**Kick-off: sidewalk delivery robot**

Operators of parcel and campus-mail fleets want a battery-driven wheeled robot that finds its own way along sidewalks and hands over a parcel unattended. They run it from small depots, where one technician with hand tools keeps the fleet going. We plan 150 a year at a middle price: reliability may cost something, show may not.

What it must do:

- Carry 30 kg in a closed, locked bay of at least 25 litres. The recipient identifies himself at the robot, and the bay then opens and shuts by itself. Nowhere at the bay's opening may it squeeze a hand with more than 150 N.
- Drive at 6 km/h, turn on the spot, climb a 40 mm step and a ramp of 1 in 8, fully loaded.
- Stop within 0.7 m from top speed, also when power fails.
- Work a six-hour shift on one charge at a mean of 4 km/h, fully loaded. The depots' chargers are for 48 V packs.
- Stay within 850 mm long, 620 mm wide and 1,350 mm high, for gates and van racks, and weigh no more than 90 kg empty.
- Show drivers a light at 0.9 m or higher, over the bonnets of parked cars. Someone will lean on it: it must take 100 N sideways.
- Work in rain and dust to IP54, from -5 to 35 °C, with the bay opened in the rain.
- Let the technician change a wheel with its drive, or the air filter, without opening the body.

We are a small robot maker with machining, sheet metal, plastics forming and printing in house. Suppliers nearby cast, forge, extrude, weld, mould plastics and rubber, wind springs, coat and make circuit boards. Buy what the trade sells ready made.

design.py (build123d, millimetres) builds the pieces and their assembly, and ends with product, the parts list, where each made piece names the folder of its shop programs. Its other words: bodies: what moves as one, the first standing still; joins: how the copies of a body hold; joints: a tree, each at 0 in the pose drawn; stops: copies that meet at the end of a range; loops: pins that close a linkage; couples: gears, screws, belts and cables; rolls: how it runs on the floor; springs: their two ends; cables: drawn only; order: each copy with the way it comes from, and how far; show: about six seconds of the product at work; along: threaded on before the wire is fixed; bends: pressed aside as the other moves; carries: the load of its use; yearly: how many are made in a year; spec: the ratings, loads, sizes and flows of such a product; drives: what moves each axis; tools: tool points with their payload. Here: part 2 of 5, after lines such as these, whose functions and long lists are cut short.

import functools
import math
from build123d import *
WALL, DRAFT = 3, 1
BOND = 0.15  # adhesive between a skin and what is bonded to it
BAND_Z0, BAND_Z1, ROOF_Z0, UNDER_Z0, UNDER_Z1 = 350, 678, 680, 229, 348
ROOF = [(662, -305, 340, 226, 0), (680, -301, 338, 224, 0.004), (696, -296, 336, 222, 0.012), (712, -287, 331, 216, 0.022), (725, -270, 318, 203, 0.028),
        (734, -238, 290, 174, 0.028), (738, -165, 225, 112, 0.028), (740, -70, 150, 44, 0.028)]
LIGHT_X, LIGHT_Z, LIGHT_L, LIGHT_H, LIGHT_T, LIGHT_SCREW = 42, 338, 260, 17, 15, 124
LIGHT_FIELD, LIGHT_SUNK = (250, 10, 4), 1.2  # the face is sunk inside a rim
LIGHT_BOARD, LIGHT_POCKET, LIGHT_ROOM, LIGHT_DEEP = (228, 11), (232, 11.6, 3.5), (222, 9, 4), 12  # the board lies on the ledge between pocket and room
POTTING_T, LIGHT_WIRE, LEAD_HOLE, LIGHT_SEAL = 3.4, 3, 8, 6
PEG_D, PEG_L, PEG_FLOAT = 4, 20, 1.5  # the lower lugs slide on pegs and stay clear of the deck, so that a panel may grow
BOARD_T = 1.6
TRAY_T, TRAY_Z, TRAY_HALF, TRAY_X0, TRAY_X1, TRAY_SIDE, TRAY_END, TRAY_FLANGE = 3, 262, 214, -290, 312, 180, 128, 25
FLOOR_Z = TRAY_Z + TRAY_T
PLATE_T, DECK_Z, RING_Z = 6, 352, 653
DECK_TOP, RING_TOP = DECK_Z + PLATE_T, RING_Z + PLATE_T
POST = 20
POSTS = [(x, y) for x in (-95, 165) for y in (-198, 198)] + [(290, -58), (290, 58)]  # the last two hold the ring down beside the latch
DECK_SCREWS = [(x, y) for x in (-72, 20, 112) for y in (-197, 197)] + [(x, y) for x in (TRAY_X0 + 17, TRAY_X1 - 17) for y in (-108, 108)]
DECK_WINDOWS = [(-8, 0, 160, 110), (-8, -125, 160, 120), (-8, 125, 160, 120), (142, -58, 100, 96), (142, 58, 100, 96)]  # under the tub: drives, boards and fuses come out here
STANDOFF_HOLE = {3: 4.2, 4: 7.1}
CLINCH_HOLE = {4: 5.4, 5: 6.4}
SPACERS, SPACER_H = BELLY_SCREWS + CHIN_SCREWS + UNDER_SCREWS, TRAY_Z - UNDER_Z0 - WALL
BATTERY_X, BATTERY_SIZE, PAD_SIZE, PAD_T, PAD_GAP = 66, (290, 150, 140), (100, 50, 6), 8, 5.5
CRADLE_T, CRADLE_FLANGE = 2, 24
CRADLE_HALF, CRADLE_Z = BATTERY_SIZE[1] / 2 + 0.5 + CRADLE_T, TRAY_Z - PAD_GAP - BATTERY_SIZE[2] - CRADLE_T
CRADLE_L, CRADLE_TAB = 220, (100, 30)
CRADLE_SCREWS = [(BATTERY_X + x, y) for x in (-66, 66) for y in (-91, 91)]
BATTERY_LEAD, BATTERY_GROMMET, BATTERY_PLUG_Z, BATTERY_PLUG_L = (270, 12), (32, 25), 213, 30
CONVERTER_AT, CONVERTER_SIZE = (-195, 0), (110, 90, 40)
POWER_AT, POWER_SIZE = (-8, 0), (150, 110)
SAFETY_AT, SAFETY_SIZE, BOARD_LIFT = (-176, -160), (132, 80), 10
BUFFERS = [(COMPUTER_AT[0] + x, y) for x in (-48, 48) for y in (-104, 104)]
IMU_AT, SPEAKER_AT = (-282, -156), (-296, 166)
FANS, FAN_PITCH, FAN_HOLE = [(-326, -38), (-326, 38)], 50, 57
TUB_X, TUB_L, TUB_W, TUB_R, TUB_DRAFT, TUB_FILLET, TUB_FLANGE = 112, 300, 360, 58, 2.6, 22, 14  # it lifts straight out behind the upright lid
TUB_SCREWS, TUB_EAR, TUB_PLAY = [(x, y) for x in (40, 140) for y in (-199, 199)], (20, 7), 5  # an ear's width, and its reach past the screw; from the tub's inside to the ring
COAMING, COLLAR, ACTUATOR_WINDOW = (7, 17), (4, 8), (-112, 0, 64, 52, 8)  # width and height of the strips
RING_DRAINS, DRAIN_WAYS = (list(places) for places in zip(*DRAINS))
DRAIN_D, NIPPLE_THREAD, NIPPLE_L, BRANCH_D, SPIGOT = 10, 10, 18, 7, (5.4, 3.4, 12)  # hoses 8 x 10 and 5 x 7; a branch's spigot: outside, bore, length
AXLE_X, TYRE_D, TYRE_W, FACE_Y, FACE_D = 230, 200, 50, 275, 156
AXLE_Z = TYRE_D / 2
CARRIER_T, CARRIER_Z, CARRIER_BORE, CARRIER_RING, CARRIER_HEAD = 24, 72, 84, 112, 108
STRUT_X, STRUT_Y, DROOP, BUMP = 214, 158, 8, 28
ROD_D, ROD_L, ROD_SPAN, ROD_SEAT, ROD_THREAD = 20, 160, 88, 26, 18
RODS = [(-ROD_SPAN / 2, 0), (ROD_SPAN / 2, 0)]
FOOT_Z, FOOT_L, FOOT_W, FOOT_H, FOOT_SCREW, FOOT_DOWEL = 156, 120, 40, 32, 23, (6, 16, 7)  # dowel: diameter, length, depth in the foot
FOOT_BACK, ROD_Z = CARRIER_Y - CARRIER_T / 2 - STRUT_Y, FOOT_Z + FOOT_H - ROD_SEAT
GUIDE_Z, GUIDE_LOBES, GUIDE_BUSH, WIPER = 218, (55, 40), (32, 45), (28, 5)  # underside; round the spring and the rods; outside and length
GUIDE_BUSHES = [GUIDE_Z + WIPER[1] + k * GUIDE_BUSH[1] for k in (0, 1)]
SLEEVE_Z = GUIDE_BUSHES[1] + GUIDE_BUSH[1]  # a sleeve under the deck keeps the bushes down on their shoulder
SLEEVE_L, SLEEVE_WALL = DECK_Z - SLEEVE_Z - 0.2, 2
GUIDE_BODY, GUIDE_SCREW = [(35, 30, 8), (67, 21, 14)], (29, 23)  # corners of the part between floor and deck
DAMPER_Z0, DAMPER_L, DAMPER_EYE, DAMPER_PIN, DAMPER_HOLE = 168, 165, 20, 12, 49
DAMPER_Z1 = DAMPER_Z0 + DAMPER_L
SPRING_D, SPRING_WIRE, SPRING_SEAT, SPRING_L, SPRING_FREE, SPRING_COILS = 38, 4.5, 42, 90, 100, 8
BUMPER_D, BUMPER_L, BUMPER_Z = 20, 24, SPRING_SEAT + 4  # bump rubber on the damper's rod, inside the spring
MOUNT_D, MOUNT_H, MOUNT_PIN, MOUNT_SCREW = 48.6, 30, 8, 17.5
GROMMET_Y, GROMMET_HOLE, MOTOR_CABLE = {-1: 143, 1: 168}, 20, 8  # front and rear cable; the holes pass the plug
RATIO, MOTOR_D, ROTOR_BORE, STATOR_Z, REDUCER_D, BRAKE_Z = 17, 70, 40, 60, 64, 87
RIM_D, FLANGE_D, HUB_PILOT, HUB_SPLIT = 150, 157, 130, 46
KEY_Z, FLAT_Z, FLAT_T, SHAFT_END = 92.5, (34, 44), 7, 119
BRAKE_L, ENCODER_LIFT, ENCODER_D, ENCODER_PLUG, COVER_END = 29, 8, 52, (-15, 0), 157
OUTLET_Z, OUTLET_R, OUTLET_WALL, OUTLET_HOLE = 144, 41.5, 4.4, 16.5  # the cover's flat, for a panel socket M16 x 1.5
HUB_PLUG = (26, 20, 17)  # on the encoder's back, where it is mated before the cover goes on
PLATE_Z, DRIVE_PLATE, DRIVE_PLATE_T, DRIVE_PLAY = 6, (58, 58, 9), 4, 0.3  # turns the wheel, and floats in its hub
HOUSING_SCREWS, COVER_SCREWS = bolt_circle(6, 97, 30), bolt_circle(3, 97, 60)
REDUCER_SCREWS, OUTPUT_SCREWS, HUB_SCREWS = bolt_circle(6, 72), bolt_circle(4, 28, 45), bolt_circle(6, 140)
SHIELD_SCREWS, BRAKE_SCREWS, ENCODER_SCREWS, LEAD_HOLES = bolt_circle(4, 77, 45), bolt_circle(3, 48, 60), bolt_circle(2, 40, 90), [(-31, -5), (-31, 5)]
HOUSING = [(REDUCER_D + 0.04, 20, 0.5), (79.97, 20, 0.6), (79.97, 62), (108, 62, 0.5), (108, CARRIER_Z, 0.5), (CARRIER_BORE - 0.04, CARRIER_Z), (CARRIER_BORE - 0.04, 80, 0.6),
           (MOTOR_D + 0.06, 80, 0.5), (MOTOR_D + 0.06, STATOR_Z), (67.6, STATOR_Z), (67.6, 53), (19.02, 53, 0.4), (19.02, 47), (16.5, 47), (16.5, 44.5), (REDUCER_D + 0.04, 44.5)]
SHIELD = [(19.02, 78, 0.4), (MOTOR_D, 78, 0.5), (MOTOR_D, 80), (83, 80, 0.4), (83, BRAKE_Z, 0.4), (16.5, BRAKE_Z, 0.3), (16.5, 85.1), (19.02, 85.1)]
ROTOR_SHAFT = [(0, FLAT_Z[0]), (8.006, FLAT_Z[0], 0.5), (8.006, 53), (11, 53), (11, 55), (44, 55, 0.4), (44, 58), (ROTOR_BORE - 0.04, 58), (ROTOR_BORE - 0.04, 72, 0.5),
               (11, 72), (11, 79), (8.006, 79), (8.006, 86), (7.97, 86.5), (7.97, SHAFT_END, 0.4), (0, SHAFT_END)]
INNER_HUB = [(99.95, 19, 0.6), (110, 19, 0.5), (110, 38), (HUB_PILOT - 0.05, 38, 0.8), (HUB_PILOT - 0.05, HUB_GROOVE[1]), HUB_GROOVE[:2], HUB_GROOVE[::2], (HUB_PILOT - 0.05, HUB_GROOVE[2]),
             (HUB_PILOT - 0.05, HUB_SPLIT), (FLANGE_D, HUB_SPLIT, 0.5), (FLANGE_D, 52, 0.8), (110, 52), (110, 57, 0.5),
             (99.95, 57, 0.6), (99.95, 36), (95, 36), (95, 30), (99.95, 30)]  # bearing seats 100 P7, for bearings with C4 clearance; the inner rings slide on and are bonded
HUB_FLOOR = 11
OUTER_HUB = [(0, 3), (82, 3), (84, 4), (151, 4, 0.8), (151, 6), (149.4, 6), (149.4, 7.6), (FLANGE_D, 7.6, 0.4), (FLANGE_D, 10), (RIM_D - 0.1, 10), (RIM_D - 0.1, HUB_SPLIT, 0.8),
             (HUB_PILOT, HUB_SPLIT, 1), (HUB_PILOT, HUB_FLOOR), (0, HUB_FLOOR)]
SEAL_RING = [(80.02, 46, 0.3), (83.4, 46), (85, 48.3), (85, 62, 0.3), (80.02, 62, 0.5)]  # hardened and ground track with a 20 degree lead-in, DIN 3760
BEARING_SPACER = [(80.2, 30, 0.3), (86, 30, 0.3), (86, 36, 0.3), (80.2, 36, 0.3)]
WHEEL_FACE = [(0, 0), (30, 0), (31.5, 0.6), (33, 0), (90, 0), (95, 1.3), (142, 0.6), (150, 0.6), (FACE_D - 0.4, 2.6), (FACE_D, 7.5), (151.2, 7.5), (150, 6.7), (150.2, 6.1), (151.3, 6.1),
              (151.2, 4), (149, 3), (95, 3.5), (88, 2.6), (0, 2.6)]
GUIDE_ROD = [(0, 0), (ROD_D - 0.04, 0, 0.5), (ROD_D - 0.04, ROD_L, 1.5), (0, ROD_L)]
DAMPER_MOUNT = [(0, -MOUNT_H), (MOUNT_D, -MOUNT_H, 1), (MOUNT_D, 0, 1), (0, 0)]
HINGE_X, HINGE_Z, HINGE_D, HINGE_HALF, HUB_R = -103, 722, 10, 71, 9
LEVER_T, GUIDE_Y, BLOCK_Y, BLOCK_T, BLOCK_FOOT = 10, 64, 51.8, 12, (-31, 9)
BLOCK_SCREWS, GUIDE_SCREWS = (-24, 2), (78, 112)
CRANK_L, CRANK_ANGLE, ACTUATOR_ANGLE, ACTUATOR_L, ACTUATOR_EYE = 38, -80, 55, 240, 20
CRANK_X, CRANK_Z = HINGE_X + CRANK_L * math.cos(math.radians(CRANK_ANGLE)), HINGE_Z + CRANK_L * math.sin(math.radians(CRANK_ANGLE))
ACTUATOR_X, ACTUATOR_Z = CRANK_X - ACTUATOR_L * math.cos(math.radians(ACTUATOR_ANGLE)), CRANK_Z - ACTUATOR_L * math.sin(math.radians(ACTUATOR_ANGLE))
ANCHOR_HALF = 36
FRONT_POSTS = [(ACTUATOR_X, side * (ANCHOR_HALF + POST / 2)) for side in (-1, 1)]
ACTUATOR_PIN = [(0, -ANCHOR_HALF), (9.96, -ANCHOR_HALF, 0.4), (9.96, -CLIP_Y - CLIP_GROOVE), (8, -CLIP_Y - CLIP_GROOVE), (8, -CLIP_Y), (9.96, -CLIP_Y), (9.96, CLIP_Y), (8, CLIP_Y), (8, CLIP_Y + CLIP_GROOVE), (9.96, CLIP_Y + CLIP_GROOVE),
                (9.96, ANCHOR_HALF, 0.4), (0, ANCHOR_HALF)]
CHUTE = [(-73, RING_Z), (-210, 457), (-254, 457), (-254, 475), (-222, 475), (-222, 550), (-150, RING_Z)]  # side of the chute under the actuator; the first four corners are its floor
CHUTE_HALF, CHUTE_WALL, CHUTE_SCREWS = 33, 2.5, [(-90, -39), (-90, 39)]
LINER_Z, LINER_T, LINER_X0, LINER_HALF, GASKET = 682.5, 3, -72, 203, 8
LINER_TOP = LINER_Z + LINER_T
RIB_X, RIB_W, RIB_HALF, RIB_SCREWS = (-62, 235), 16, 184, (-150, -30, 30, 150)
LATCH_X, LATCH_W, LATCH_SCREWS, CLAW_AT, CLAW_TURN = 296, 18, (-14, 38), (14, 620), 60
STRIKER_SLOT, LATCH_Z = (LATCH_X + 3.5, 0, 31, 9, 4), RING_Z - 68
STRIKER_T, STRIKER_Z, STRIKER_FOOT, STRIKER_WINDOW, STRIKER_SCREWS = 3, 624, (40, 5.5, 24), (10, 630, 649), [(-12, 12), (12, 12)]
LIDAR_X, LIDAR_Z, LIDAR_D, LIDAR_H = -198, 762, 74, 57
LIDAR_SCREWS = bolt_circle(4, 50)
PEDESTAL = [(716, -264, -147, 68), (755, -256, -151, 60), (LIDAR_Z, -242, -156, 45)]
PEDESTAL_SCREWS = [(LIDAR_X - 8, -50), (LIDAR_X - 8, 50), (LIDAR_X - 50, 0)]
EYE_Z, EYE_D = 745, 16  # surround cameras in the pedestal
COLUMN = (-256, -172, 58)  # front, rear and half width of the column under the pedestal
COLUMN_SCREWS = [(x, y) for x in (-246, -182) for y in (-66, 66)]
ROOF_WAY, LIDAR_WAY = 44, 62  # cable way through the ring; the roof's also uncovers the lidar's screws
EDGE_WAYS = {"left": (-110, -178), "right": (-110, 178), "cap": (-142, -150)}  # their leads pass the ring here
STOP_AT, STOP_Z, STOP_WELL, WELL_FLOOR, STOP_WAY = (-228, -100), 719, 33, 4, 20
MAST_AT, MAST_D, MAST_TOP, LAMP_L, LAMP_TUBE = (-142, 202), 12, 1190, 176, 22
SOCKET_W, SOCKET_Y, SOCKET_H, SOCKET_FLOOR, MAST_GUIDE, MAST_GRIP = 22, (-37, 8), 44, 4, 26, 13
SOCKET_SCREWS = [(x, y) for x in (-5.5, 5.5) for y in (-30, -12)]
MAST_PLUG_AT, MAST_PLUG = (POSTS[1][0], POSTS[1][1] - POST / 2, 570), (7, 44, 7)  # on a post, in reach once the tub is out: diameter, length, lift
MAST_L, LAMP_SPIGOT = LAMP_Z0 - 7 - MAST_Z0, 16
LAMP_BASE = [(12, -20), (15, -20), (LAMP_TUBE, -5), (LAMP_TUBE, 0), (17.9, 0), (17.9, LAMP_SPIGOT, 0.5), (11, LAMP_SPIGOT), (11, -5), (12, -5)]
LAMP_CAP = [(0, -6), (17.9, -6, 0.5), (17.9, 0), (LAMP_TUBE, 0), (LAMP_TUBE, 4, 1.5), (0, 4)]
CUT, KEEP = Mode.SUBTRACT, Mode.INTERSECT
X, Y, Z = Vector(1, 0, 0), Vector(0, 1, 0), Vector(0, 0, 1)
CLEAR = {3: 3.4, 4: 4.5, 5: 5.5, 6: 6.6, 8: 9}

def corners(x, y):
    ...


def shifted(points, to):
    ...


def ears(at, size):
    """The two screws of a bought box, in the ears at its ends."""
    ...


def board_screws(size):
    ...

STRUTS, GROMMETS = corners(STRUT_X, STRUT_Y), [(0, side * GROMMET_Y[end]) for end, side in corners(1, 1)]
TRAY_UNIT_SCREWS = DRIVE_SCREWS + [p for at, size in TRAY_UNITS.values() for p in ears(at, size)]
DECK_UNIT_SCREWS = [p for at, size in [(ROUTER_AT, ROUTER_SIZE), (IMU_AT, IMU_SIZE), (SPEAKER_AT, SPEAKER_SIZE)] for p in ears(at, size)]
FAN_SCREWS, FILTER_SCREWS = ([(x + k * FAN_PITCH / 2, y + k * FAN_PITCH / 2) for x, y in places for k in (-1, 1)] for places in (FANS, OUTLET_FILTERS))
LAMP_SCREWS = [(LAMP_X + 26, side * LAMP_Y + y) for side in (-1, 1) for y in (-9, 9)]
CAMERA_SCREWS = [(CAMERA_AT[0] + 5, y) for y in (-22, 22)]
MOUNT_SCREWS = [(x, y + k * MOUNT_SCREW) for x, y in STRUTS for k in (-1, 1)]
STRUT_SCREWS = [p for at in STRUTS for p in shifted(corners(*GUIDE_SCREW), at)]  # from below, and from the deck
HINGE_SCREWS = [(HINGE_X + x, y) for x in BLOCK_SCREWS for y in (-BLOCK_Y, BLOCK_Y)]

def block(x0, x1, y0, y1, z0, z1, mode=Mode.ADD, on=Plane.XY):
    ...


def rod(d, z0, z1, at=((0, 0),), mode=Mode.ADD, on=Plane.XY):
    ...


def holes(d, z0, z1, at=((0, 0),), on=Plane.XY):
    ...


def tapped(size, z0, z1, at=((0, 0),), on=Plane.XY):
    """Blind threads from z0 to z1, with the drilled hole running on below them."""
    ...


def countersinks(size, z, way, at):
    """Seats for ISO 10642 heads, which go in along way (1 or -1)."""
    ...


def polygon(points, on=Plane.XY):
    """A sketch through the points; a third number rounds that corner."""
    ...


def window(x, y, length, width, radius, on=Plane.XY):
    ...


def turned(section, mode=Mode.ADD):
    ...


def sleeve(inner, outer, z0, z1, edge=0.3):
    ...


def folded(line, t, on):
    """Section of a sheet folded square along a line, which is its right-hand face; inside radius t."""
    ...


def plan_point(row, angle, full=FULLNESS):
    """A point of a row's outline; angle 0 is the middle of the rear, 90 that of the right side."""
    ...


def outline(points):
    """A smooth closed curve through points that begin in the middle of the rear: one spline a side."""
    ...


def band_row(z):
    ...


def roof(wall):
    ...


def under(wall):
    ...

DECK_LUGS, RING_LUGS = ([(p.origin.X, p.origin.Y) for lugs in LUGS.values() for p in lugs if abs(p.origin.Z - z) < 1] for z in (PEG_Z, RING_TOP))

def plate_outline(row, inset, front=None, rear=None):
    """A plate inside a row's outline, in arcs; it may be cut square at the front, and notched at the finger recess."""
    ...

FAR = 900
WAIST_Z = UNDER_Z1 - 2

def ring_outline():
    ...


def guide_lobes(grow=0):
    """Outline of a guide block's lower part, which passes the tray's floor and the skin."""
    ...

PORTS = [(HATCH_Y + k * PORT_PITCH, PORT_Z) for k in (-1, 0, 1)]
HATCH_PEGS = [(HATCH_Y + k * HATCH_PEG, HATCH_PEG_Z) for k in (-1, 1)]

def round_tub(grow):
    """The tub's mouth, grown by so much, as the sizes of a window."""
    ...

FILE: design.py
def make_light_diffuser():
    with BuildPart() as bar:
        extrude(window(0, 0, LIGHT_L, LIGHT_H, 5), LIGHT_T)
        extrude(window(0, 0, *LIGHT_POCKET), POTTING_T + BOARD_T, mode=CUT)
        extrude(window(0, 0, *LIGHT_ROOM), LIGHT_DEEP, mode=CUT)
        extrude(window(0, 0, *LIGHT_FIELD, Plane.XY.offset(LIGHT_T)), -LIGHT_SUNK, mode=CUT)
        tapped(3, 0, 9, [(-LIGHT_SCREW, 0), (LIGHT_SCREW, 0)])
    return bar.part


def make_light_potting():
    """Poured over the board's back and round its lead, flush with the diffuser."""
    with BuildPart() as potting:
        extrude(window(0, 0, *LIGHT_POCKET), POTTING_T)
        holes(LIGHT_WIRE, 0, POTTING_T, [(LIGHT_LEAD - LIGHT_X, 0)])
    return potting.part


@functools.cache
def make_right_light_seal():
    """Lies round a side light between tray and underbody, and closes the notch from behind."""
    wall = Plane.XZ.offset(-TRAY_HALF)
    with BuildPart() as seal:
        extrude(window(LIGHT_X, LIGHT_Z, LIGHT_L + 2 * LIGHT_SEAL, LIGHT_H + 2 * LIGHT_SEAL, 5 + LIGHT_SEAL, wall), -LIGHT_T)
        extrude(window(LIGHT_X, LIGHT_Z, LIGHT_L, LIGHT_H, 5, wall), -LIGHT_T, mode=CUT)
        block(-FAR, FAR, 0, FAR, WAIST_Z, FAR, CUT)
        add(under(0.8), mode=KEEP)
    return seal.part


def make_left_light_seal():
    return mirror(make_right_light_seal(), Plane.XZ)


# ================================================================ Chassis

def tray_floor():
    """The flat between the four bends."""
    side, x0, x1 = TRAY_HALF - 2 * TRAY_T, TRAY_X0 + 2 * TRAY_T, TRAY_X1 - 2 * TRAY_T
    half = [(x1, TRAY_END), (x1 - 8, TRAY_END), (284, 172), (254, 194), (TRAY_SIDE, side - 8), (TRAY_SIDE, side), (-TRAY_SIDE, side), (-TRAY_SIDE, side - 8), (-254, 194), (-284, 172), (-284, 146),
            (x0 + 8, TRAY_END + 8), (x0 + 8, TRAY_END), (x0, TRAY_END)]
    return half + [(x, -y) for x, y in half[::-1]]


POWER_SCREWS, SAFETY_SCREWS = shifted(board_screws(POWER_SIZE), POWER_AT), shifted(board_screws(SAFETY_SIZE), SAFETY_AT)
FLOOR_HOLES = [(GROMMET_HOLE, GROMMETS), (BATTERY_GROMMET[0], [BATTERY_LEAD]), (CLEAR[6], STRUT_SCREWS), (STANDOFF_HOLE[3], POWER_SCREWS),
               (CLINCH_HOLE[5], CRADLE_SCREWS), (CLINCH_HOLE[4], TRAY_UNIT_SCREWS + SPACERS)]
LIGHT_LEAD = LIGHT_X - 109
SIDE_HOLES = [(CLEAR[3], [(LIGHT_X + k * LIGHT_SCREW, LIGHT_Z) for k in (-1, 1)]), (LEAD_HOLE, [(LIGHT_LEAD, LIGHT_Z)])]
REAR_HOLES = [(20.2, PORTS), (STANDOFF_HOLE[4], HATCH_PEGS)]  # M20 x 1 panel socket, switch and lock
FLANGE_HOLES = [(CLINCH_HOLE[5], DECK_SCREWS)]


def guide_pilots():
    """They locate the guide blocks, and so hold the wheels parallel within 0.2 degrees."""
    return [Pos(*at) * guide_lobes(0.15) for at in STRUTS]


def make_tray():
    def wall(x):
        return [(x - 2 * TRAY_T - 1, TRAY_Z), (x, TRAY_Z), (x, DECK_Z), (x - TRAY_FLANGE, DECK_Z)]

    with BuildPart() as tray:
        extrude(polygon(tray_floor(), Plane.XY.offset(TRAY_Z)), TRAY_T)
        for way, reach, half in ((X, TRAY_X1, TRAY_END), (-X, -TRAY_X0, TRAY_END), (Y, TRAY_HALF, TRAY_SIDE), (-Y, TRAY_HALF, TRAY_SIDE)):
            extrude(folded(wall(reach), TRAY_T, Plane((0, 0, 0), way, way.cross(Z))), half, both=True)
        for d, at in FLOOR_HOLES:
            holes(d, TRAY_Z, FLOOR_Z, at)
        for pilot in guide_pilots():
            extrude(pilot, FLOOR_Z, mode=CUT)
        for d, at in SIDE_HOLES:
            holes(d, -FAR, FAR, at, Plane.XZ)
        for d, at in REAR_HOLES:
            holes(d, 0, FAR, at, Plane.YZ)
        for d, at in FLANGE_HOLES:
            holes(d, DECK_Z - TRAY_T, DECK_Z, at)
    return tray.part


def make_battery_cradle():
    half, length, lip = CRADLE_HALF, BATTERY_SIZE[0] / 2 + 2 + CRADLE_T, CRADLE_HALF + CRADLE_FLANGE
    with BuildPart() as cradle:
        across = [(-lip, TRAY_Z - CRADLE_T), (-half, TRAY_Z - CRADLE_T), (-half, CRADLE_Z), (half, CRADLE_Z), (half, TRAY_Z - CRADLE_T), (lip, TRAY_Z - CRADLE_T)]
        extrude(folded(across, CRADLE_T, Plane.YZ.offset(BATTERY_X)), CRADLE_L / 2, both=True)
        along = [(-length, CRADLE_Z + CRADLE_TAB[1]), (-length, CRADLE_Z), (length, CRADLE_Z), (length, CRADLE_Z + CRADLE_TAB[1])]
        extrude(folded(shifted(along, (BATTERY_X, 0)), CRADLE_T, Plane.XZ), CRADLE_TAB[0] / 2, both=True)
        holes(CLEAR[5], TRAY_Z - CRADLE_T, TRAY_Z, CRADLE_SCREWS)
    return cradle.part


def make_battery_pad():
    with BuildPart() as pad:
        extrude(window(0, 0, *PAD_SIZE), PAD_T)
    return pad.part


DECK_TAPS = {4: BUFFERS + DECK_UNIT_SCREWS + FAN_SCREWS + LAMP_SCREWS, 3: SAFETY_SCREWS}
SONAR_WAYS, REAR_WAY, CORD_WAY = [(-306, -88), (-306, 88)], (324, -34), (272, PORTS[2][0])


def deck_blank():
    with BuildSketch() as blank:
        add(plate_outline(band_row(DECK_TOP), WALL + 3))
        for x, y, length, width in DECK_WINDOWS:
            add(window(x, y, length, width, 10), mode=CUT)
        for d, at in ((FAN_HOLE, FANS), (42, [SPEAKER_AT]), (GROMMET_HOLE, SONAR_WAYS + DRAIN_WAYS), (10, [CORD_WAY, REAR_WAY, *ears(CONVERTER_AT, CONVERTER_SIZE)]), (CLEAR[5], DECK_SCREWS)):
            with Locations(*at):
                Circle(d / 2, mode=CUT)
    return blank.sketch


def make_deck():
    with BuildPart() as deck:
        extrude(deck_blank(), PLATE_T)
        for size, at in DECK_TAPS.items():
            holes(size, 0, PLATE_T, at)
        holes(PEG_D, 0, PLATE_T, DECK_LUGS)
        holes(CLEAR[6], 0, PLATE_T, POSTS + FRONT_POSTS + MOUNT_SCREWS + STRUT_SCREWS)
        countersinks(6, 0, 1, POSTS + FRONT_POSTS)
        countersinks(6, PLATE_T, -1, MOUNT_SCREWS + STRUT_SCREWS)
    return deck.part


ANTENNA_AT = (-205, 128)  # bonded over the hole for its own lead
RING_HOLES = {CLEAR[4]: CAMERA_SCREWS + [(LATCH_X, y) for y in LATCH_SCREWS], CLEAR[5]: HINGE_SCREWS + shifted(SOCKET_SCREWS, MAST_AT), CLEAR[6]: POSTS + FRONT_POSTS,
              5: CHUTE_SCREWS, LEAD_HOLE: list(EDGE_WAYS.values()), 10: [MAST_AT, ANTENNA_AT]}
RING_TAPS = {4: RING_LUGS + COLUMN_SCREWS + TUB_SCREWS, NIPPLE_THREAD: RING_DRAINS}


def ring_blank():
    with BuildSketch() as blank:
        add(ring_outline())
        for opening in (round_tub(TUB_PLAY), STRIKER_SLOT, ACTUATOR_WINDOW):
            add(window(*opening), mode=CUT)
        for d, at in ((ROOF_WAY, [(LIDAR_X - 8, 0)]), (STOP_WAY, [STOP_AT])):
            with Locations(*at):
                Circle(d / 2, mode=CUT)
    return blank.sketch


def make_top_ring():
    with BuildPart() as ring:
        extrude(ring_blank(), PLATE_T)
        for d, at in (*RING_HOLES.items(), *RING_TAPS.items()):
            holes(d, 0, PLATE_T, at)
    return ring.part


POST_L, POST_THREAD = RING_Z - DECK_TOP, 16


def make_post():
    with BuildPart() as post:
        block(-POST / 2, POST / 2, -POST / 2, POST / 2, 0, POST_L)
        tapped(6, 0, POST_THREAD)
        tapped(6, POST_L, POST_L - POST_THREAD)
    return post.part


def make_front_post():
    with BuildPart() as post:
        add(make_post())
        holes(CLEAR[6], -POST, POST, [(0, ACTUATOR_Z - DECK_TOP)], Plane.XZ)
    return post.part


# ================================================================ Suspension

HEAD_X, HEAD_Z = AXLE_X - STRUT_X, FOOT_Z + FOOT_H / 2 - AXLE_Z  # middle of the foot, from the wheel's axis
CARRIER_SCREWS, CARRIER_DOWELS = ([(HEAD_X + k * x, HEAD_Z) for k in (-1, 1)] for x in (FOOT_SCREW, ROD_SPAN / 2))
CARRIER_EYE = (HEAD_X, DAMPER_Z0 - AXLE_Z)
DOWEL_SLOT = 8  # one dowel locates the foot in a reamed hole; the other only clocks it, in a slot of this length that points at the first


def carrier_head():
    """The origin is the wheel's axis; x points to the robot's middle, y up."""
    near, far, top = HEAD_X + CARRIER_HEAD / 2, HEAD_X - CARRIER_HEAD / 2, HEAD_Z + FOOT_H / 2
    return polygon([(far, 0), (far, top, 6), (near, top, 6), (near, top - FOOT_H, 12), (CARRIER_RING / 3, 0)])


def carrier_outline():
    with BuildSketch() as sketch:
        Circle(CARRIER_RING / 2)
        add(carrier_head())
        fillet(sketch.vertices().filter_by(lambda v: abs(math.hypot(v.X, v.Y) - CARRIER_RING / 2) < 0.01 and v.Y > 1), 8)
    return sketch.sketch


def dowel_slot():
    with BuildSketch() as slot:
        with Locations(CARRIER_DOWELS[1]):
            SlotOverall(DOWEL_SLOT, FOOT_DOWEL[0])
    return slot.sketch


O_RING, O_GROOVE_D, O_GROOVE_W = (83, 2), 87, 2.7  # ISO 3601; one ring seals the housing's spigot, one the cover's
O_GROOVES = [k * (CARRIER_T / 2 - 3.1) for k in (-1, 1)]


def make_wheel_carrier():
    half = CARRIER_T / 2
    with BuildPart() as carrier:
        extrude(carrier_outline(), half, both=True)
        holes(CARRIER_BORE, -half, half)
        chamfer(carrier.edges().filter_by(GeomType.CIRCLE).filter_by(lambda e: e.is_closed), 0.4)
        for z in O_GROOVES:
            holes(O_GROOVE_D, z - O_GROOVE_W / 2, z + O_GROOVE_W / 2)
        for d, at in ((CLEAR[5], HOUSING_SCREWS), (4, COVER_SCREWS), (8, CARRIER_SCREWS), (FOOT_DOWEL[0], CARRIER_DOWELS[:1]), (10, [CARRIER_EYE])):
            holes(d, -half, half, at)
        extrude(dowel_slot(), half, both=True, mode=CUT)
    return carrier.part


FOOT_FACE = Plane((0, FOOT_BACK, 0), X, -Y)
FOOT_SCREWS, FOOT_DOWELS = ([(k * x, FOOT_H / 2) for k in (-1, 1)] for x in (FOOT_SCREW, ROD_SPAN / 2))
FOOT_EYE, FOOT_SLOT = (0, DAMPER_Z0 - FOOT_Z), (30, DAMPER_EYE + 0.3, 5.2)


def make_strut_foot():
    """Holds the two rods and the damper's eye; y points at the carrier."""
    with BuildPart() as foot:
        block(-FOOT_L / 2, FOOT_L / 2, FOOT_BACK - FOOT_W, FOOT_BACK, 0, FOOT_H)
        holes(ROD_D, FOOT_H - ROD_SEAT, FOOT_H, RODS)
        chamfer(foot.edges().filter_by(GeomType.CIRCLE).group_by(Axis.Z)[-1], 0.4)
        extrude(window(0, 0, *FOOT_SLOT), FOOT_H, mode=CUT)
        holes(CLEAR[8], 0, FOOT_H, RODS)
        countersinks(8, 0, 1, RODS)
        holes(CLEAR[8], 0, FOOT_W, FOOT_SCREWS, FOOT_FACE)
        holes(DAMPER_PIN, 0, FOOT_W, [FOOT_EYE], FOOT_FACE)
        holes(FOOT_DOWEL[0], 0, FOOT_DOWEL[2] + 1, FOOT_DOWELS, FOOT_FACE)
    return foot.part


def make_guide_rod():
    with BuildPart() as part:
        turned(GUIDE_ROD)
        tapped(8, 0, ROD_THREAD)
    return part.part


GUIDE_THREAD, GUIDE_MOUTH, GUIDE_VENT = 17, GUIDE_BUSH[0] + 1, (5, 2)
GUIDE_CHAMFER = 0.5  # chamfer on the underside, which lies open to the hand; it also leads the block into the tray and the wipers into their seats


def guide_body():
    half = [*((-x, y, r) for x, y, r in GUIDE_BODY[::-1]), *GUIDE_BODY]
    return polygon(half + [(x, -y, r) for x, y, r in half[::-1]])


def make_guide_block():
    """Stands between floor and deck, and hands them the wheel's side and kerb moments as a couple. The spring works in its middle bore."""
    with BuildPart() as guide:
        extrude(Pos(0, 0, FLOOR_Z) * guide_body(), DECK_Z - FLOOR_Z, dir=Z)
        extrude(Pos(0, 0, GUIDE_Z) * guide_lobes(), FLOOR_Z - GUIDE_Z)
        holes(DAMPER_HOLE, GUIDE_Z, DECK_Z)
        for d, z0, z1 in ((WIPER[0], GUIDE_Z, DECK_Z), (GUIDE_BUSH[0], GUIDE_BUSHES[0], DECK_Z), (GUIDE_MOUTH, SLEEVE_Z - 1, DECK_Z)):
            holes(d, z0, z1, RODS)
        chamfer(guide.edges().group_by(Axis.Z)[0], GUIDE_CHAMFER)
        block(-ROD_SPAN / 2, ROD_SPAN / 2, -GUIDE_VENT[0] / 2, GUIDE_VENT[0] / 2, DECK_Z - GUIDE_VENT[1], DECK_Z, CUT)  # lets the air over the rods out
        tapped(6, FLOOR_Z, FLOOR_Z + GUIDE_THREAD, corners(*GUIDE_SCREW))
        tapped(6, DECK_Z, DECK_Z - GUIDE_THREAD, corners(*GUIDE_SCREW))
    return guide.part


def make_ball_bush():
    """ISO 10285 series 3, for a housing bore of 32 H7. Its balls aren't drawn"""
    with BuildPart() as bush:
        sleeve(ROD_D + 0.03, GUIDE_BUSH[0] - 0.02, 0, GUIDE_BUSH[1], 0.5)
    return bush.part


def make_bush_sleeve():
    return make_ring(GUIDE_BUSH[0] - 2 * SLEEVE_WALL, GUIDE_BUSH[0], SLEEVE_L)


def make_wiper():
    with BuildPart() as wiper:
        turned([(ROD_D - 0.04, 0), (ROD_D + 2, 0), (ROD_D + 4, 1.5), (ROD_D + 5, 0), (WIPER[0], 0), (*WIPER, 0.5), (ROD_D + 2, WIPER[1]), (ROD_D - 0.04, 1)])
    return wiper.part


MOUNT_SLOT, MOUNT_ROOF, MOUNT_THREAD = DAMPER_EYE + 0.3, 7, 10


def make_damper_mount():
    with BuildPart() as mount:
        turned(DAMPER_MOUNT)
        block(-MOUNT_D, MOUNT_D, -MOUNT_SLOT / 2, MOUNT_SLOT / 2, -MOUNT_H, -MOUNT_ROOF, CUT)
        holes(MOUNT_PIN, -MOUNT_D, MOUNT_D, [(0, DAMPER_Z1 - DECK_Z)], Plane.XZ)
        tapped(6, 0, -MOUNT_THREAD, [(0, -MOUNT_SCREW), (0, MOUNT_SCREW)])
    return mount.part


def make_spring():
    """14 N/mm, fitted 10 shorter than free."""
    with BuildPart() as spring:
        rod(SPRING_D, 0, SPRING_L)
        holes(SPRING_D - 2 * SPRING_WIRE, 0, SPRING_L)
    return spring.part


PISTON_ROD, PISTON_Z = 8, 104  # its rod; underside of the piston, above the lower eye


def make_damper_body():
    """Bought. The origin is the lower eye; the body hangs from the upper one."""
    seat, mouth = SPRING_SEAT + SPRING_L, PISTON_Z - DROOP
    with BuildPart() as body:
        turned([(PISTON_ROD + 0.1, mouth - 8), (24, mouth - 8, 1), (24, seat - 12), (28, seat - 10), (28, DAMPER_L - 14, 2), (14, DAMPER_L - 14), (14, DAMPER_L - 6), (0, DAMPER_L - 6),
                (0, PISTON_Z + 8 + BUMP), (19, PISTON_Z + 8 + BUMP), (19, mouth), (PISTON_ROD + 0.1, mouth)])
        rod(18, -DAMPER_EYE / 2, DAMPER_EYE / 2, [(0, DAMPER_L)], on=Plane.XZ)
        holes(MOUNT_PIN + 0.06, -20, 20, [(0, DAMPER_L)], Plane.XZ)
    return body.part


def make_spring_collar():
    with BuildPart() as collar:
        sleeve(28, 41, 0, 7, 0.5)
        with PolarLocations(20.5, 6):
            Box(3, 4, 20, mode=CUT)
    return collar.part


def make_damper_rod():
    with BuildPart() as part:
        turned([(0, 7), (14, 7), (14, SPRING_SEAT - 8), (40, SPRING_SEAT - 4), (40, SPRING_SEAT), (28, SPRING_SEAT), (26, BUMPER_Z), (PISTON_ROD, BUMPER_Z), (PISTON_ROD, PISTON_Z), (18.9, PISTON_Z), (18.9, PISTON_Z + 8), (0, PISTON_Z + 8)])
        rod(20, -DAMPER_EYE / 2, DAMPER_EYE / 2, on=Plane.XZ)
        holes(DAMPER_PIN, -20, 20, on=Plane.XZ)
    return part.part


def make_bump_rubber():
    """Comes on the damper's rod. The body's nose lands on it 10 before the end of the stroke."""
    with BuildPart() as rubber:
        sleeve(PISTON_ROD, BUMPER_D, 0, BUMPER_L, 0.5)
    return rubber.part


# ================================================================ Hub drive

TYRE_Z, TREAD_GROOVES = 28, (-9, 0, 9)  # middle of the tread; grooves that run round it


def make_tyre():
    z0, z1, seat, r = TYRE_Z - TYRE_W / 2, TYRE_Z + TYRE_W / 2, FLANGE_D / 2 + 0.5, TYRE_D / 2
    with BuildPart() as tyre:
        revolve(polygon([(RIM_D / 2, 10), (seat, 10), (seat, z0, 2), (r, z0, 14), (r, z1, 14), (seat, z1, 2), (seat, HUB_SPLIT), (RIM_D / 2, HUB_SPLIT)], Plane.XZ), Axis.Z)
        for z in TREAD_GROOVES:
            turned([(TYRE_D - 3, TYRE_Z + z - 0.75), (TYRE_D + 1, TYRE_Z + z - 1.75), (TYRE_D + 1, TYRE_Z + z + 1.75), (TYRE_D - 3, TYRE_Z + z + 0.75)], CUT)
    return tyre.part


def make_wheel_face():
    with BuildPart() as face:
        turned(WHEEL_FACE)
    return face.part


DRIVE_POCKET = (DRIVE_PLATE[0] + DRIVE_PLAY, DRIVE_PLATE[1] + DRIVE_PLAY, DRIVE_PLATE[2] - 1)

def make_outer_hub():
    with BuildPart() as hub:
        turned(OUTER_HUB)
        tapped(4, HUB_SPLIT, HUB_SPLIT - 12, HUB_SCREWS)
        extrude(window(0, 0, *DRIVE_POCKET, Plane.XY.offset(PLATE_Z - DRIVE_PLAY)), HUB_FLOOR, mode=CUT)
    return hub.part


def make_drive_plate():
    """Passes on the reducer's torque and nothing else: the wheel's own bearings locate it."""
    with BuildPart() as plate:
        extrude(window(0, 0, *DRIVE_PLATE), DRIVE_PLATE_T)
        holes(CLEAR[5], 0, DRIVE_PLATE_T, OUTPUT_SCREWS)
        countersinks(5, 0, 1, OUTPUT_SCREWS)
    return plate.part


def make_seal_ring():
    with BuildPart() as ring:
        turned(SEAL_RING)
    return ring.part


def make_bearing_spacer():
    with BuildPart() as ring:
        turned(BEARING_SPACER)
    return ring.part


def make_inner_hub():
    with BuildPart() as hub:
        turned(INNER_HUB)
        holes(CLEAR[4], HUB_SPLIT, 52, HUB_SCREWS)
    return hub.part


def make_motor_housing():
    with BuildPart() as housing:
        turned(HOUSING)
        tapped(3, 20, 29, REDUCER_SCREWS)
        tapped(3, 80, 73, SHIELD_SCREWS)
        holes(5, 62, CARRIER_Z, HOUSING_SCREWS)
    return housing.part


def make_end_shield():
    with BuildPart() as shield:
        turned(SHIELD)
        holes(CLEAR[3], 78, BRAKE_Z, SHIELD_SCREWS)
        holes(3, 78, BRAKE_Z, BRAKE_SCREWS)
        holes(5.5, 78, BRAKE_Z, LEAD_HOLES)
    return shield.part


KEY_L, KEY_W, KEY_FLOOR = 8, 2, 2.8  # DIN 6885 A 2 x 2 x 8
CENTRE_HOLE = 3


def make_rotor_shaft():
    with BuildPart() as shaft:
        turned(ROTOR_SHAFT)
        turned([(0, SHAFT_END - CENTRE_HOLE / 2), (CENTRE_HOLE, SHAFT_END), (0, SHAFT_END)], CUT)
        block(FLAT_T - 4, 5, -5, 5, *FLAT_Z, CUT)
        with BuildSketch(Plane.YZ.offset(KEY_FLOOR)):
            with Locations((0, KEY_Z)):
                SlotOverall(KEY_L, KEY_W, rotation=90)
        extrude(amount=3, mode=CUT)
    return shaft.part


COVER_Z, COVER_SPIGOT = CARRIER_Z + CARRIER_T, 5.6
COVER_WALL, COVER_ROUND, COVER_BLEND = 2.5, 3, 1.5  # the radius inside its end and beside its ears, and that at its flange
COVER_FLANGE, COVER_FLANGE_T, COVER_EAR = 87.5, 3, 11.2
OUTLET = Plane((OUTLET_R, 0, OUTLET_Z), Y, X.rotate(Axis.Y, -DRAFT))


def cover_flange():
    with BuildSketch(Plane.XY.offset(COVER_Z)) as flange:
        Circle(COVER_FLANGE / 2)
        with Locations(*COVER_SCREWS):
            Circle(COVER_EAR / 2)
        fillet(flange.vertices().filter_by(lambda v: abs(math.hypot(v.X, v.Y) - COVER_FLANGE / 2) < 0.01 and abs(v.Y) > 1), COVER_ROUND)
    return flange.sketch


def cover_flat(depth, width, top, edge):
    """The drafted pad for the socket, or the room that lies so deep behind its face; edge rounds its end."""
    foot = OUTLET_R - depth + (OUTLET_Z - COVER_Z) * math.tan(math.radians(DRAFT))
    with BuildPart() as pad:
        extrude(window(foot - 10, 0, 20, width, edge + 1.3, Plane.XY.offset(COVER_Z)), top - COVER_Z, taper=DRAFT)
        fillet(pad.edges().group_by(Axis.Z)[-1], edge)
    return pad.part


def cover_moulding():
    """The cover before the socket's hole is drilled."""
    mouth, shoulder, roof_z = COVER_Z - COVER_SPIGOT, COVER_Z + COVER_FLANGE_T, COVER_END - COVER_WALL
    pad, room = cover_flat(0, 29, COVER_END, 2), cover_flat(OUTLET_WALL, 24, roof_z, 1)
    with BuildPart() as cover:
        turned([(0, mouth), (CARRIER_BORE - 0.45, mouth, 0.6), (CARRIER_BORE - 0.25, COVER_Z), (0, COVER_Z)])
        extrude(cover_flange(), COVER_FLANGE_T, taper=2 * DRAFT)
        revolve(polygon([(0, COVER_Z), (42, COVER_Z), (42, shoulder), (40, shoulder, COVER_BLEND), (38.75, COVER_END, COVER_ROUND + COVER_WALL), (0, COVER_END)], Plane.XZ), Axis.Z)
        add(pad)
        revolve(polygon([(0, mouth), (39.5, mouth), (39.3, COVER_Z + 1, COVER_BLEND), (37.5, COVER_Z + 2.5, COVER_BLEND), (36.25, roof_z, COVER_ROUND), (0, roof_z)], Plane.XZ), Axis.Z, mode=CUT)
        add(room, mode=CUT)
        holes(CLEAR[4], COVER_Z, shoulder, COVER_SCREWS)
    return cover.part


def make_drive_cover():
    with BuildPart() as cover:
        add(cover_moulding())
        holes(OUTLET_HOLE, -10, 0, on=OUTLET)
    return cover.part


def make_hub_plug():
    """Drawn mated; the origin lies on the encoder board's back."""
    length, width, height = HUB_PLUG
    with BuildPart() as plug:
        extrude(window(0, 0, length, width, 2), height)
        block(-6, 6, -3, 3, height, height + 2)  # latch
    return plug.part


SOCKET_BACK, SOCKET_FRONT, NUT_T, DRIVE_PLUG_L = 12, 14, 3, 44


def make_drive_socket():
    """Goes into the cover from inside, with its finished lead and its half of the hub plug. An O-ring in its flange seals it."""
    with BuildPart() as socket:
        turned([(0, -SOCKET_BACK), (14, -SOCKET_BACK), (14, -OUTLET_WALL - 3), (19, -OUTLET_WALL - 3), (19, -OUTLET_WALL), (16, -OUTLET_WALL), (16, SOCKET_FRONT, 1), (0, SOCKET_FRONT)])
    return socket.part


def make_drive_plug():
    with BuildPart() as plug:
        turned([(0, SOCKET_FRONT), (16, SOCKET_FRONT), (16, NUT_T + 2), (19, NUT_T + 2, 0.5), (19, 20, 0.5), (16, 20), (16, 32), (MOTOR_CABLE + 2, DRIVE_PLUG_L), (0, DRIVE_PLUG_L)])
    return plug.part


def make_bearing_ring(size, outer):
    bore, outside, width = size
    rim = min((outside - bore) / 2 * 0.32, 3.5)
    with BuildPart() as ring:
        if outer:  # with balls and seals, which lie below its faces
            turned([(bore + 2 * rim + 0.1, 0.3), (outside - 2 * rim, 0.3), (outside - 2 * rim, 0), (outside, 0), (outside, width), (outside - 2 * rim, width), (outside - 2 * rim, width - 0.3), (bore + 2 * rim + 0.1, width - 0.3)])
        else:
            sleeve(bore, bore + 2 * rim, 0, width, 0.1)
    return ring.part


def make_shaft_seal():
    with BuildPart() as seal:
        turned([(85, 2), (88, 0), (90, 6), (96, 6), (96, 0), (100, 0, 0.6), (100, 9, 0.4), (87, 9), (85, 8), (86.5, 6)])
    return seal.part


def make_stator_stack():
    with BuildPart() as stack:
        sleeve(51, MOTOR_D, 0, 10, 0.2)
        with PolarLocations(30, 18):
            Box(5, 5, 30, mode=CUT)
    return stack.part


def make_stator_windings():
    with BuildPart() as windings:
        for z in (-5, 10):
            sleeve(53.6, 66, z, z + 5, 1)
        with Locations((0, 0, 5)), PolarLocations(30, 18):
            Box(3.8, 4.8, 12)
        sleeve(56, 64, 15, 16.2, 0.1)  # Hall sensor board
    return windings.part


def make_motor_rotor():
    with BuildPart() as rotor:
        sleeve(ROTOR_BORE, 49.8, -2, 12)
        with PolarLocations(24.9, 20):
            Box(5, 0.5, 40, mode=CUT)
    return rotor.part


def make_reducer_case():
    with BuildPart() as case:
        turned([(40.2, 15.5), (86, 15.5, 0.5), (86, 20), (REDUCER_D, 20), (REDUCER_D, 44, 0.6), (14.2, 44), (14.2, 31), (40.2, 31)])
        holes(CLEAR[3], 15.5, 20, REDUCER_SCREWS)
    return case.part


def make_reducer_output():
    with BuildPart() as flange:
        turned([(0, 10), (40, 10, 0.4), (40, 30.8), (0, 30.8)])
        holes(5, 10, 22, OUTPUT_SCREWS)
    return flange.part


def make_reducer_input():
    with BuildPart() as sun:
        rod(14, 31.2, 43.5)
        holes(8.04, 33.5, 43.5)
        block(FLAT_T - 3.98, 4.2, -3, 3, 33.5, 43.5)
    return sun.part


def make_brake_body():
    with BuildPart() as body:
        sleeve(16, 56, 5, 8)  # armature plate
        sleeve(16, 56, 8.15, BRAKE_L, 0.8)
        rod(5.5, 0, 9, BRAKE_SCREWS)
        holes(3.2, 0, BRAKE_L, BRAKE_SCREWS)
        holes(3, BRAKE_L - 8, BRAKE_L, ENCODER_SCREWS)
    return body.part


def make_brake_disc():
    with BuildPart() as disc:
        rod(41, 0, 5)
        rod(14, 0, 10)
        holes(8, 0, 10)
        block(0, 5, -KEY_W / 2, KEY_W / 2, 0, 10, CUT)
    return disc.part


def make_key():
    with BuildPart() as key:
        with BuildSketch():
            SlotOverall(KEY_L, KEY_W)
        extrude(amount=KEY_W)
    return key.part


# ================================================================ Lid

def liner_blank():
    with BuildSketch() as blank:
        add(plate_outline((*ROOF[1][:3], LINER_HALF + WALL + 4), WALL + 4, LINER_X0))
        for d, at in ((CLEAR[4], LINER_SCREWS), (CLINCH_HOLE[4], STRIKER_HOLES), (CLEAR[5], GUIDE_HOLES)):
            with Locations(*at):
                Circle(d / 2, mode=CUT)
    return blank.sketch


LINER_SCREWS = [(x, y) for x in RIB_X for y in RIB_SCREWS]
STRIKER_HOLES = shifted(STRIKER_SCREWS, (LATCH_X, 0))
GUIDE_HOLES = [(HINGE_X + x, y) for x in GUIDE_SCREWS for y in (-GUIDE_Y, GUIDE_Y)]


def make_lid_liner():
    with BuildPart() as liner:
        extrude(liner_blank(), LINER_T)
    return liner.part


def lid_rib(x):
    """A channel across the lid: bonded under the skin, screwed to the liner."""
    with BuildPart() as room:
        block(x - RIB_W / 2 + 2.5, x + RIB_W, -RIB_HALF + 8, RIB_HALF - 8, LINER_TOP + 2.5, FAR)
        add(roof(WALL + 3), mode=KEEP)
        for y in RIB_SCREWS:
            block(x - RIB_W, x + RIB_W, y - 5.5, y + 5.5, LINER_TOP, LINER_TOP + 13, CUT)
    with BuildPart() as rib:
        block(x - RIB_W / 2, x + RIB_W / 2, -RIB_HALF, RIB_HALF, LINER_TOP, FAR)
        add(roof(WALL + BOND), mode=KEEP)
        add(room.part, mode=CUT)
        holes(5, LINER_TOP, LINER_TOP + 10, [(x, y) for y in RIB_SCREWS])
    return rib.part


GUIDE_FOOT = 12


def make_front_rib():
    with BuildPart() as rib:
        add(lid_rib(RIB_X[0]))
        for y in (-GUIDE_Y, GUIDE_Y):
            block(-FAR, FAR, y - LEVER_T / 2 - 0.5, y + LEVER_T / 2 + 0.5, 0, LINER_TOP + GUIDE_FOOT + 0.3, CUT)
    return rib.part


def make_rear_rib():
    return lid_rib(RIB_X[1])


GASKET_OUT, GASKET_IN = ((TUB_L + 2 * grow, TUB_W + 2 * grow, TUB_R + grow) for grow in (4 + GASKET, 4))


def make_lid_gasket():
    """Soft EPDM sponge, squeezed from 8 to 5.5 by 130 N in all; the claw draws in these last 2.5, with 55 N."""
    with BuildPart() as gasket:
        extrude(window(0, 0, *GASKET_OUT), GASKET)
        extrude(window(0, 0, *GASKET_IN), GASKET, mode=CUT)
    return gasket.part


def guide_blank():
    """The gooseneck about the shaft's axis: it reaches down from the shaft and back to the liner."""
    sole, end = LINER_TOP - HINGE_Z, GUIDE_SCREWS[1] + 10
    with BuildSketch() as blank:
        add(polygon([(-HUB_R, 0), (-HUB_R, sole, 16), (end, sole), (end, sole + GUIDE_FOOT, 4), (HUB_R - 3, sole + GUIDE_FOOT, 6), (HUB_R - 3, 0)]))
        Circle(HUB_R)
    return blank.sketch


GUIDE_EDGE = Plane((0, LINER_TOP - HINGE_Z, LEVER_T / 2), X, Y)
PIN_D, PIN_SLANT = 4, 30  # the pins slant, so that a punch passes over the front rib
PIN_WAY = Plane((0, 0, LEVER_T / 2), Z, X.rotate(Axis.Z, PIN_SLANT))


def make_hinge_guide():
    with BuildPart() as guide:
        extrude(guide_blank(), LEVER_T)
        holes(HINGE_D, 0, LEVER_T)
        holes(PIN_D, -HUB_R - 4, HUB_R, on=PIN_WAY)
        holes(5, 0, GUIDE_FOOT, [(x, 0) for x in GUIDE_SCREWS], GUIDE_EDGE)
    return guide.part


CRANK_END = (CRANK_X - HINGE_X, CRANK_Z - HINGE_Z)


def crank_blank():
    with BuildSketch() as blank:
        with Locations((0, 0), CRANK_END):
            Circle(HUB_R)
        with Locations(Rot(0, 0, CRANK_ANGLE) * Pos(CRANK_L / 2, 0)):
            Rectangle(CRANK_L, 12.5)
    return blank.sketch


def make_crank():
    with BuildPart() as crank:
        extrude(crank_blank(), LEVER_T)
        holes(HINGE_D, 0, LEVER_T)
        holes(PIN_D, -HUB_R - 4, HUB_R, on=PIN_WAY)
        holes(8, 0, LEVER_T, [CRANK_END])
    return crank.part


CRANK_Y = ACTUATOR_EYE / 2 + LEVER_T / 2
SHAFT_PINS = (-GUIDE_Y, CRANK_Y, GUIDE_Y)
HINGE_SHAFT = [(0, -HINGE_HALF), (HINGE_D - 0.05, -HINGE_HALF, 0.6), (HINGE_D - 0.05, HINGE_HALF, 0.6), (0, HINGE_HALF)]


def make_hinge_shaft():
    with BuildPart() as shaft:
        turned(HINGE_SHAFT)
        holes(PIN_D, -10, 10, [(0, z) for z in SHAFT_PINS], Plane.YZ)
    return shaft.part


BLOCK_SOLE, BLOCK_THREAD = RING_TOP - HINGE_Z, 12


def block_outline():
    with BuildSketch() as sketch:
        add(polygon([(BLOCK_FOOT[0], BLOCK_SOLE), (HUB_R, BLOCK_SOLE), (HUB_R, 0), (-HUB_R, 0), (-HUB_R, -20, 20), (BLOCK_FOOT[0], BLOCK_SOLE + 20, 6)]))
        Circle(HUB_R)
    return sketch.sketch


BLOCK_EDGE = Plane((0, BLOCK_SOLE, 0), X, Y)


def make_hinge_block():
    with BuildPart() as part:
        extrude(block_outline(), BLOCK_T / 2, both=True)
        holes(12, -BLOCK_T, BLOCK_T)
        chamfer(part.edges().filter_by(GeomType.CIRCLE).filter_by(lambda e: e.is_closed), 0.4)
        tapped(5, 0, BLOCK_THREAD, [(x, 0) for x in BLOCK_SCREWS], BLOCK_EDGE)
    return part.part


ANCHOR_THREAD = 13


def make_actuator_pin():
    with BuildPart() as pin:
        turned(ACTUATOR_PIN)
        for end in (-1, 1):
            tapped(6, end * ANCHOR_HALF, end * (ANCHOR_HALF - ANCHOR_THREAD))
    return pin.part


STRIKER_R = 3


def make_striker():
    (width, sill, head), (span, heel, toe) = STRIKER_WINDOW, STRIKER_FOOT
    with BuildPart() as striker:
        extrude(folded([(toe, LINER_Z), (-STRIKER_T / 2, LINER_Z), (-STRIKER_T / 2, STRIKER_Z)], STRIKER_T, Plane.YZ), LATCH_W / 2, both=True)
        fillet(striker.edges().filter_by(Axis.Y).group_by(Axis.Z)[0], STRIKER_R)
        extrude(window(0, (heel + toe) / 2, span, toe - heel, STRIKER_R, Plane.XY.offset(LINER_Z)), -STRIKER_T)
        extrude(window(0, (sill + head) / 2, width, head - sill, 1.5, Plane.XZ), 5, both=True, mode=CUT)
        holes(CLEAR[4], LINER_Z - STRIKER_T, LINER_Z, STRIKER_SCREWS)
        countersinks(4, LINER_Z - STRIKER_T, 1, STRIKER_SCREWS)
    return striker.part


def make_latch_case():
    """Sealed against the ring round the striker's slot. The claw works in a closed pocket that drains through a spigot; motor and switch lie dry beside it."""
    (x, _, length, _, _), (outside, bore, reach) = STRIKER_SLOT, SPIGOT
    front, rear = x - LATCH_X - length / 2, x - LATCH_X + length / 2
    with BuildPart() as case:
        extrude(window(12, (RING_Z + LATCH_Z) / 2, 66, RING_Z - LATCH_Z, 3, Plane.YZ.offset(front - 3)), length + 6)
        block(front, rear, -3, 3, STRIKER_Z - 2, RING_Z, CUT)
        holes(54, -3, 3, [CLAW_AT], Plane.YZ)
        rod(6, -3, 3, [CLAW_AT], on=Plane.YZ)
        rod(outside, LATCH_Z - reach, LATCH_Z, [(0, CLAW_AT[0])])
        holes(bore, LATCH_Z - reach, LATCH_Z + 12, [(0, CLAW_AT[0])])
        holes(4, RING_Z - 8, RING_Z, [(0, y) for y in LATCH_SCREWS])
    return case.part


def make_latch_claw():
    grip = STRIKER_WINDOW[1] + 0.2 - CLAW_AT[1]
    with BuildPart() as claw:
        extrude(polygon(shifted([(-6, 0), (6, 0), (5, grip + 6), (-20, grip + 5.5), (-20.5, grip + 4), (-15.6, grip), (-6, grip)], CLAW_AT), Plane.YZ), 2.9, both=True)
        rod(15, -2.9, 2.9, [CLAW_AT], on=Plane.YZ)
        holes(6.06, -3, 3, [CLAW_AT], Plane.YZ)
    return claw.part


def make_actuator_housing():
    """Bought. The origin is its rear pin; the rod points along z, and the motor lies toward -x."""
    with BuildPart() as housing:
        extrude(window(-19, 0, 82, 44, 18, Plane.XY.offset(16)), 30)
        rod(33, 46, ACTUATOR_L - 22)
        rod(38, 46, 104, [(-38, 0)])
        rod(ACTUATOR_EYE, -ACTUATOR_EYE / 2, ACTUATOR_EYE / 2, on=Plane.XZ)
        block(-10, 10, -ACTUATOR_EYE / 2, ACTUATOR_EYE / 2, 0, 16)
        holes(10, -20, 20, on=Plane.XZ)
        holes(20.1, 50, ACTUATOR_L)
    return housing.part


def make_actuator_rod():
    half = ACTUATOR_EYE / 2 - 0.15
    with BuildPart() as part:
        rod(20, 52, ACTUATOR_L - 18)
        block(-7, 7, -half, half, ACTUATOR_L - 19, ACTUATOR_L)
        rod(ACTUATOR_EYE, -half, half, [(0, ACTUATOR_L)], on=Plane.XZ)
        holes(10.05, -20, 20, [(0, ACTUATOR_L)], Plane.XZ)
    return part.part


CHUTE_SPOUT = Plane((CHUTE[2][0], 0, CHUTE[2][1] + CHUTE_WALL + SPIGOT[1] / 2 + 0.1), z_dir=-X)
CHUTE_FLAT = Rot(0, ACTUATOR_ANGLE, 0) * Pos(-CHUTE[1][0], 0, -CHUTE[1][1])  # it is made lying on its floor


def make_drip_chute():
    """Hangs under the actuator's window. What falls through that, or runs down the actuator, ends in its cup and leaves by a hose."""
    (top, heel, toe, lip), (outside, bore, reach) = CHUTE[:4], SPIGOT
    slope = math.atan2(top[1] - heel[1], top[0] - heel[0])
    room = [(top[0] - CHUTE_WALL / math.sin(slope), top[1]), (heel[0] - CHUTE_WALL * math.tan(slope / 2), heel[1] + CHUTE_WALL), (toe[0] + CHUTE_WALL, toe[1] + CHUTE_WALL), (lip[0] + CHUTE_WALL, top[1])]
    side, ring, spout = (Plane(CHUTE_FLAT * plane.location) for plane in (Plane.XZ, Plane.XY.offset(RING_Z), CHUTE_SPOUT))
    with BuildPart() as chute:
        extrude(polygon(CHUTE, side), CHUTE_HALF, both=True)
        for x, y in CHUTE_SCREWS:
            extrude(window(x, y - math.copysign(1, y), 12, 14, 3, ring), -12)
        extrude(polygon(room, side), CHUTE_HALF - CHUTE_WALL, both=True, mode=CUT)
        rod(outside, 0, reach, on=spout)
        holes(bore, -CHUTE_WALL, reach, on=spout)
        holes(5, -12, 0, CHUTE_SCREWS, ring)
    return chute.part


# ================================================================ Roof

EYES = [Plane((LIDAR_X - 5, 0, EYE_Z), z_dir=(x, y, 0)).offset(50 if x > 0 else 52) for x, y in corners(1, 1.15)]
COLUMN_TOP, PEDESTAL_SEAT = 720, 750


def make_lidar_pedestal():
    def body(wall):
        rows = [(z - wall * (k > 0) - wall * (k == 0), front + wall, rear - wall, half - wall) for k, (z, front, rear, half) in enumerate(PEDESTAL)]
        return Solid.make_loft([outline([plan_point(row, 15 * k, 2.4) for k in range(24)]) for row in rows], ruled=True)

    with BuildPart() as pedestal:
        add(body(0))
        add(body(4), mode=CUT)
        for eye in EYES:  # each camera is bonded into a sleeve that meets the wall all round
            rod(EYE_D + 5, -8, 18, on=eye)
        add(body(0), mode=KEEP)
        rod(11, 716, 754, PEDESTAL_SCREWS)
        add(roof(-BOND), mode=CUT)
        rod(9, COLUMN_TOP, 740, PEDESTAL_SCREWS)
        for eye in EYES:
            holes(EYE_D + 0.2, -12, 20, on=eye)
        holes(CLEAR[4], 700, 770, PEDESTAL_SCREWS)
        holes(7.6, PEDESTAL_SEAT, 770, PEDESTAL_SCREWS)
        holes(CLEAR[3], LIDAR_Z - 6, LIDAR_Z, shifted(LIDAR_SCREWS, (LIDAR_X, 0)))
        holes(24, LIDAR_Z - 6, LIDAR_Z, [(LIDAR_X, 0)])
    return pedestal.part


def make_roof_column():
    """Stands on the top ring and carries roof cap and pedestal. The stop button has a tube of its own, which takes a blow straight down to the ring."""
    front, rear, half = COLUMN
    middle, (x, y) = (front + rear) / 2, STOP_AT
    with BuildPart() as outside:
        block(-FAR, 0, -FAR, FAR, ROOF_Z0 + 20, FAR)
        add(roof(WALL + BOND), mode=CUT)
    with BuildPart() as column:
        extrude(window(middle, 0, rear - front, 2 * half, 8, Plane.XY.offset(RING_TOP)), 90)
        extrude(window(middle, 0, rear - front - 8, 2 * half - 8, 4, Plane.XY.offset(RING_TOP)), 90, mode=CUT)
        block(x - 2, x + 2, y, -half + 2, RING_TOP, 750)
        rod(STOP_WELL + 8, RING_TOP, 750, [STOP_AT])
        add(outside.part, mode=CUT)
        holes(STOP_WELL, RING_TOP, STOP_Z - WELL_FLOOR, [STOP_AT])
        holes(STOP_WELL, STOP_Z, 750, [STOP_AT])
        holes(16.2, 700, 750, [STOP_AT])  # 16 mm panel button
        block(x - 3, x + 3, y - STOP_WELL, y, STOP_Z, 750, CUT)  # drains the well on to the ring
        rod(12, COLUMN_TOP - 14, COLUMN_TOP, PEDESTAL_SCREWS)
        holes(10, COLUMN_TOP, 750, PEDESTAL_SCREWS)
        holes(5, COLUMN_TOP - 14, COLUMN_TOP, PEDESTAL_SCREWS)
        for x, y in COLUMN_SCREWS:
            extrude(window(x, y - math.copysign(2, y), 12, 18, 3, Plane.XY.offset(RING_TOP)), 5)
        holes(CLEAR[4], RING_TOP, RING_TOP + 5, COLUMN_SCREWS)
    return column.part


def make_mast_socket():
    """A plain bore takes the mast's bending."""
    with BuildPart() as socket:
        block(-SOCKET_W / 2, SOCKET_W / 2, *SOCKET_Y, 0, SOCKET_H)
        holes(MAST_D + 0.1, SOCKET_H - MAST_GUIDE, SOCKET_H)
        holes(MAST_D, SOCKET_FLOOR, SOCKET_H)
        holes(MAST_D - 1, 0, SOCKET_H)
        tapped(5, 0, BLOCK_THREAD, SOCKET_SCREWS)
    return socket.part


MAST_BORE = 8


def make_mast():
    """Threaded M12 x 1 at both ends. Rain that passes it in the roof cap falls on the top ring."""
    with BuildPart() as mast:
        rod(MAST_D, 0, MAST_L)
        holes(MAST_BORE, 0, MAST_L)
    return mast.part


def make_mast_plug():
    """Drawn mated, in its clip; the origin lies on the post. The lamp's half passes the bush in the ring, so that the mast comes off with its lead."""
    d, length, lift = MAST_PLUG
    with BuildPart() as plug:
        block(-8, 8, -2, 0, -length / 2, 0)
        block(-2, 2, -lift, 0, -length / 2 + 4, -4)
        rod(d, -length / 2, length / 2, [(0, -lift)])
    return plug.part


def make_lamp_base():
    with BuildPart() as base:
        turned(LAMP_BASE)
    return base.part


def make_lamp_tube():
    with BuildPart() as tube:
        rod(LAMP_TUBE, 0, LAMP_L)
        holes(LAMP_TUBE - 4, 0, LAMP_L)
    return tube.part


def make_lamp_cap():
    with BuildPart() as cap:
        turned(LAMP_CAP)
    return cap.part


# ================================================================ Circuit boards

def board(size, screws, radius=3):
    with BuildPart() as part:
        extrude(window(0, 0, *size, radius), BOARD_T)
        if screws:
            holes(3.2, 0, BOARD_T, screws)
    return part.part


def make_power_board():
    return board(POWER_SIZE, board_screws(POWER_SIZE))


def make_safety_board():
    return board(SAFETY_SIZE, board_screws(SAFETY_SIZE))
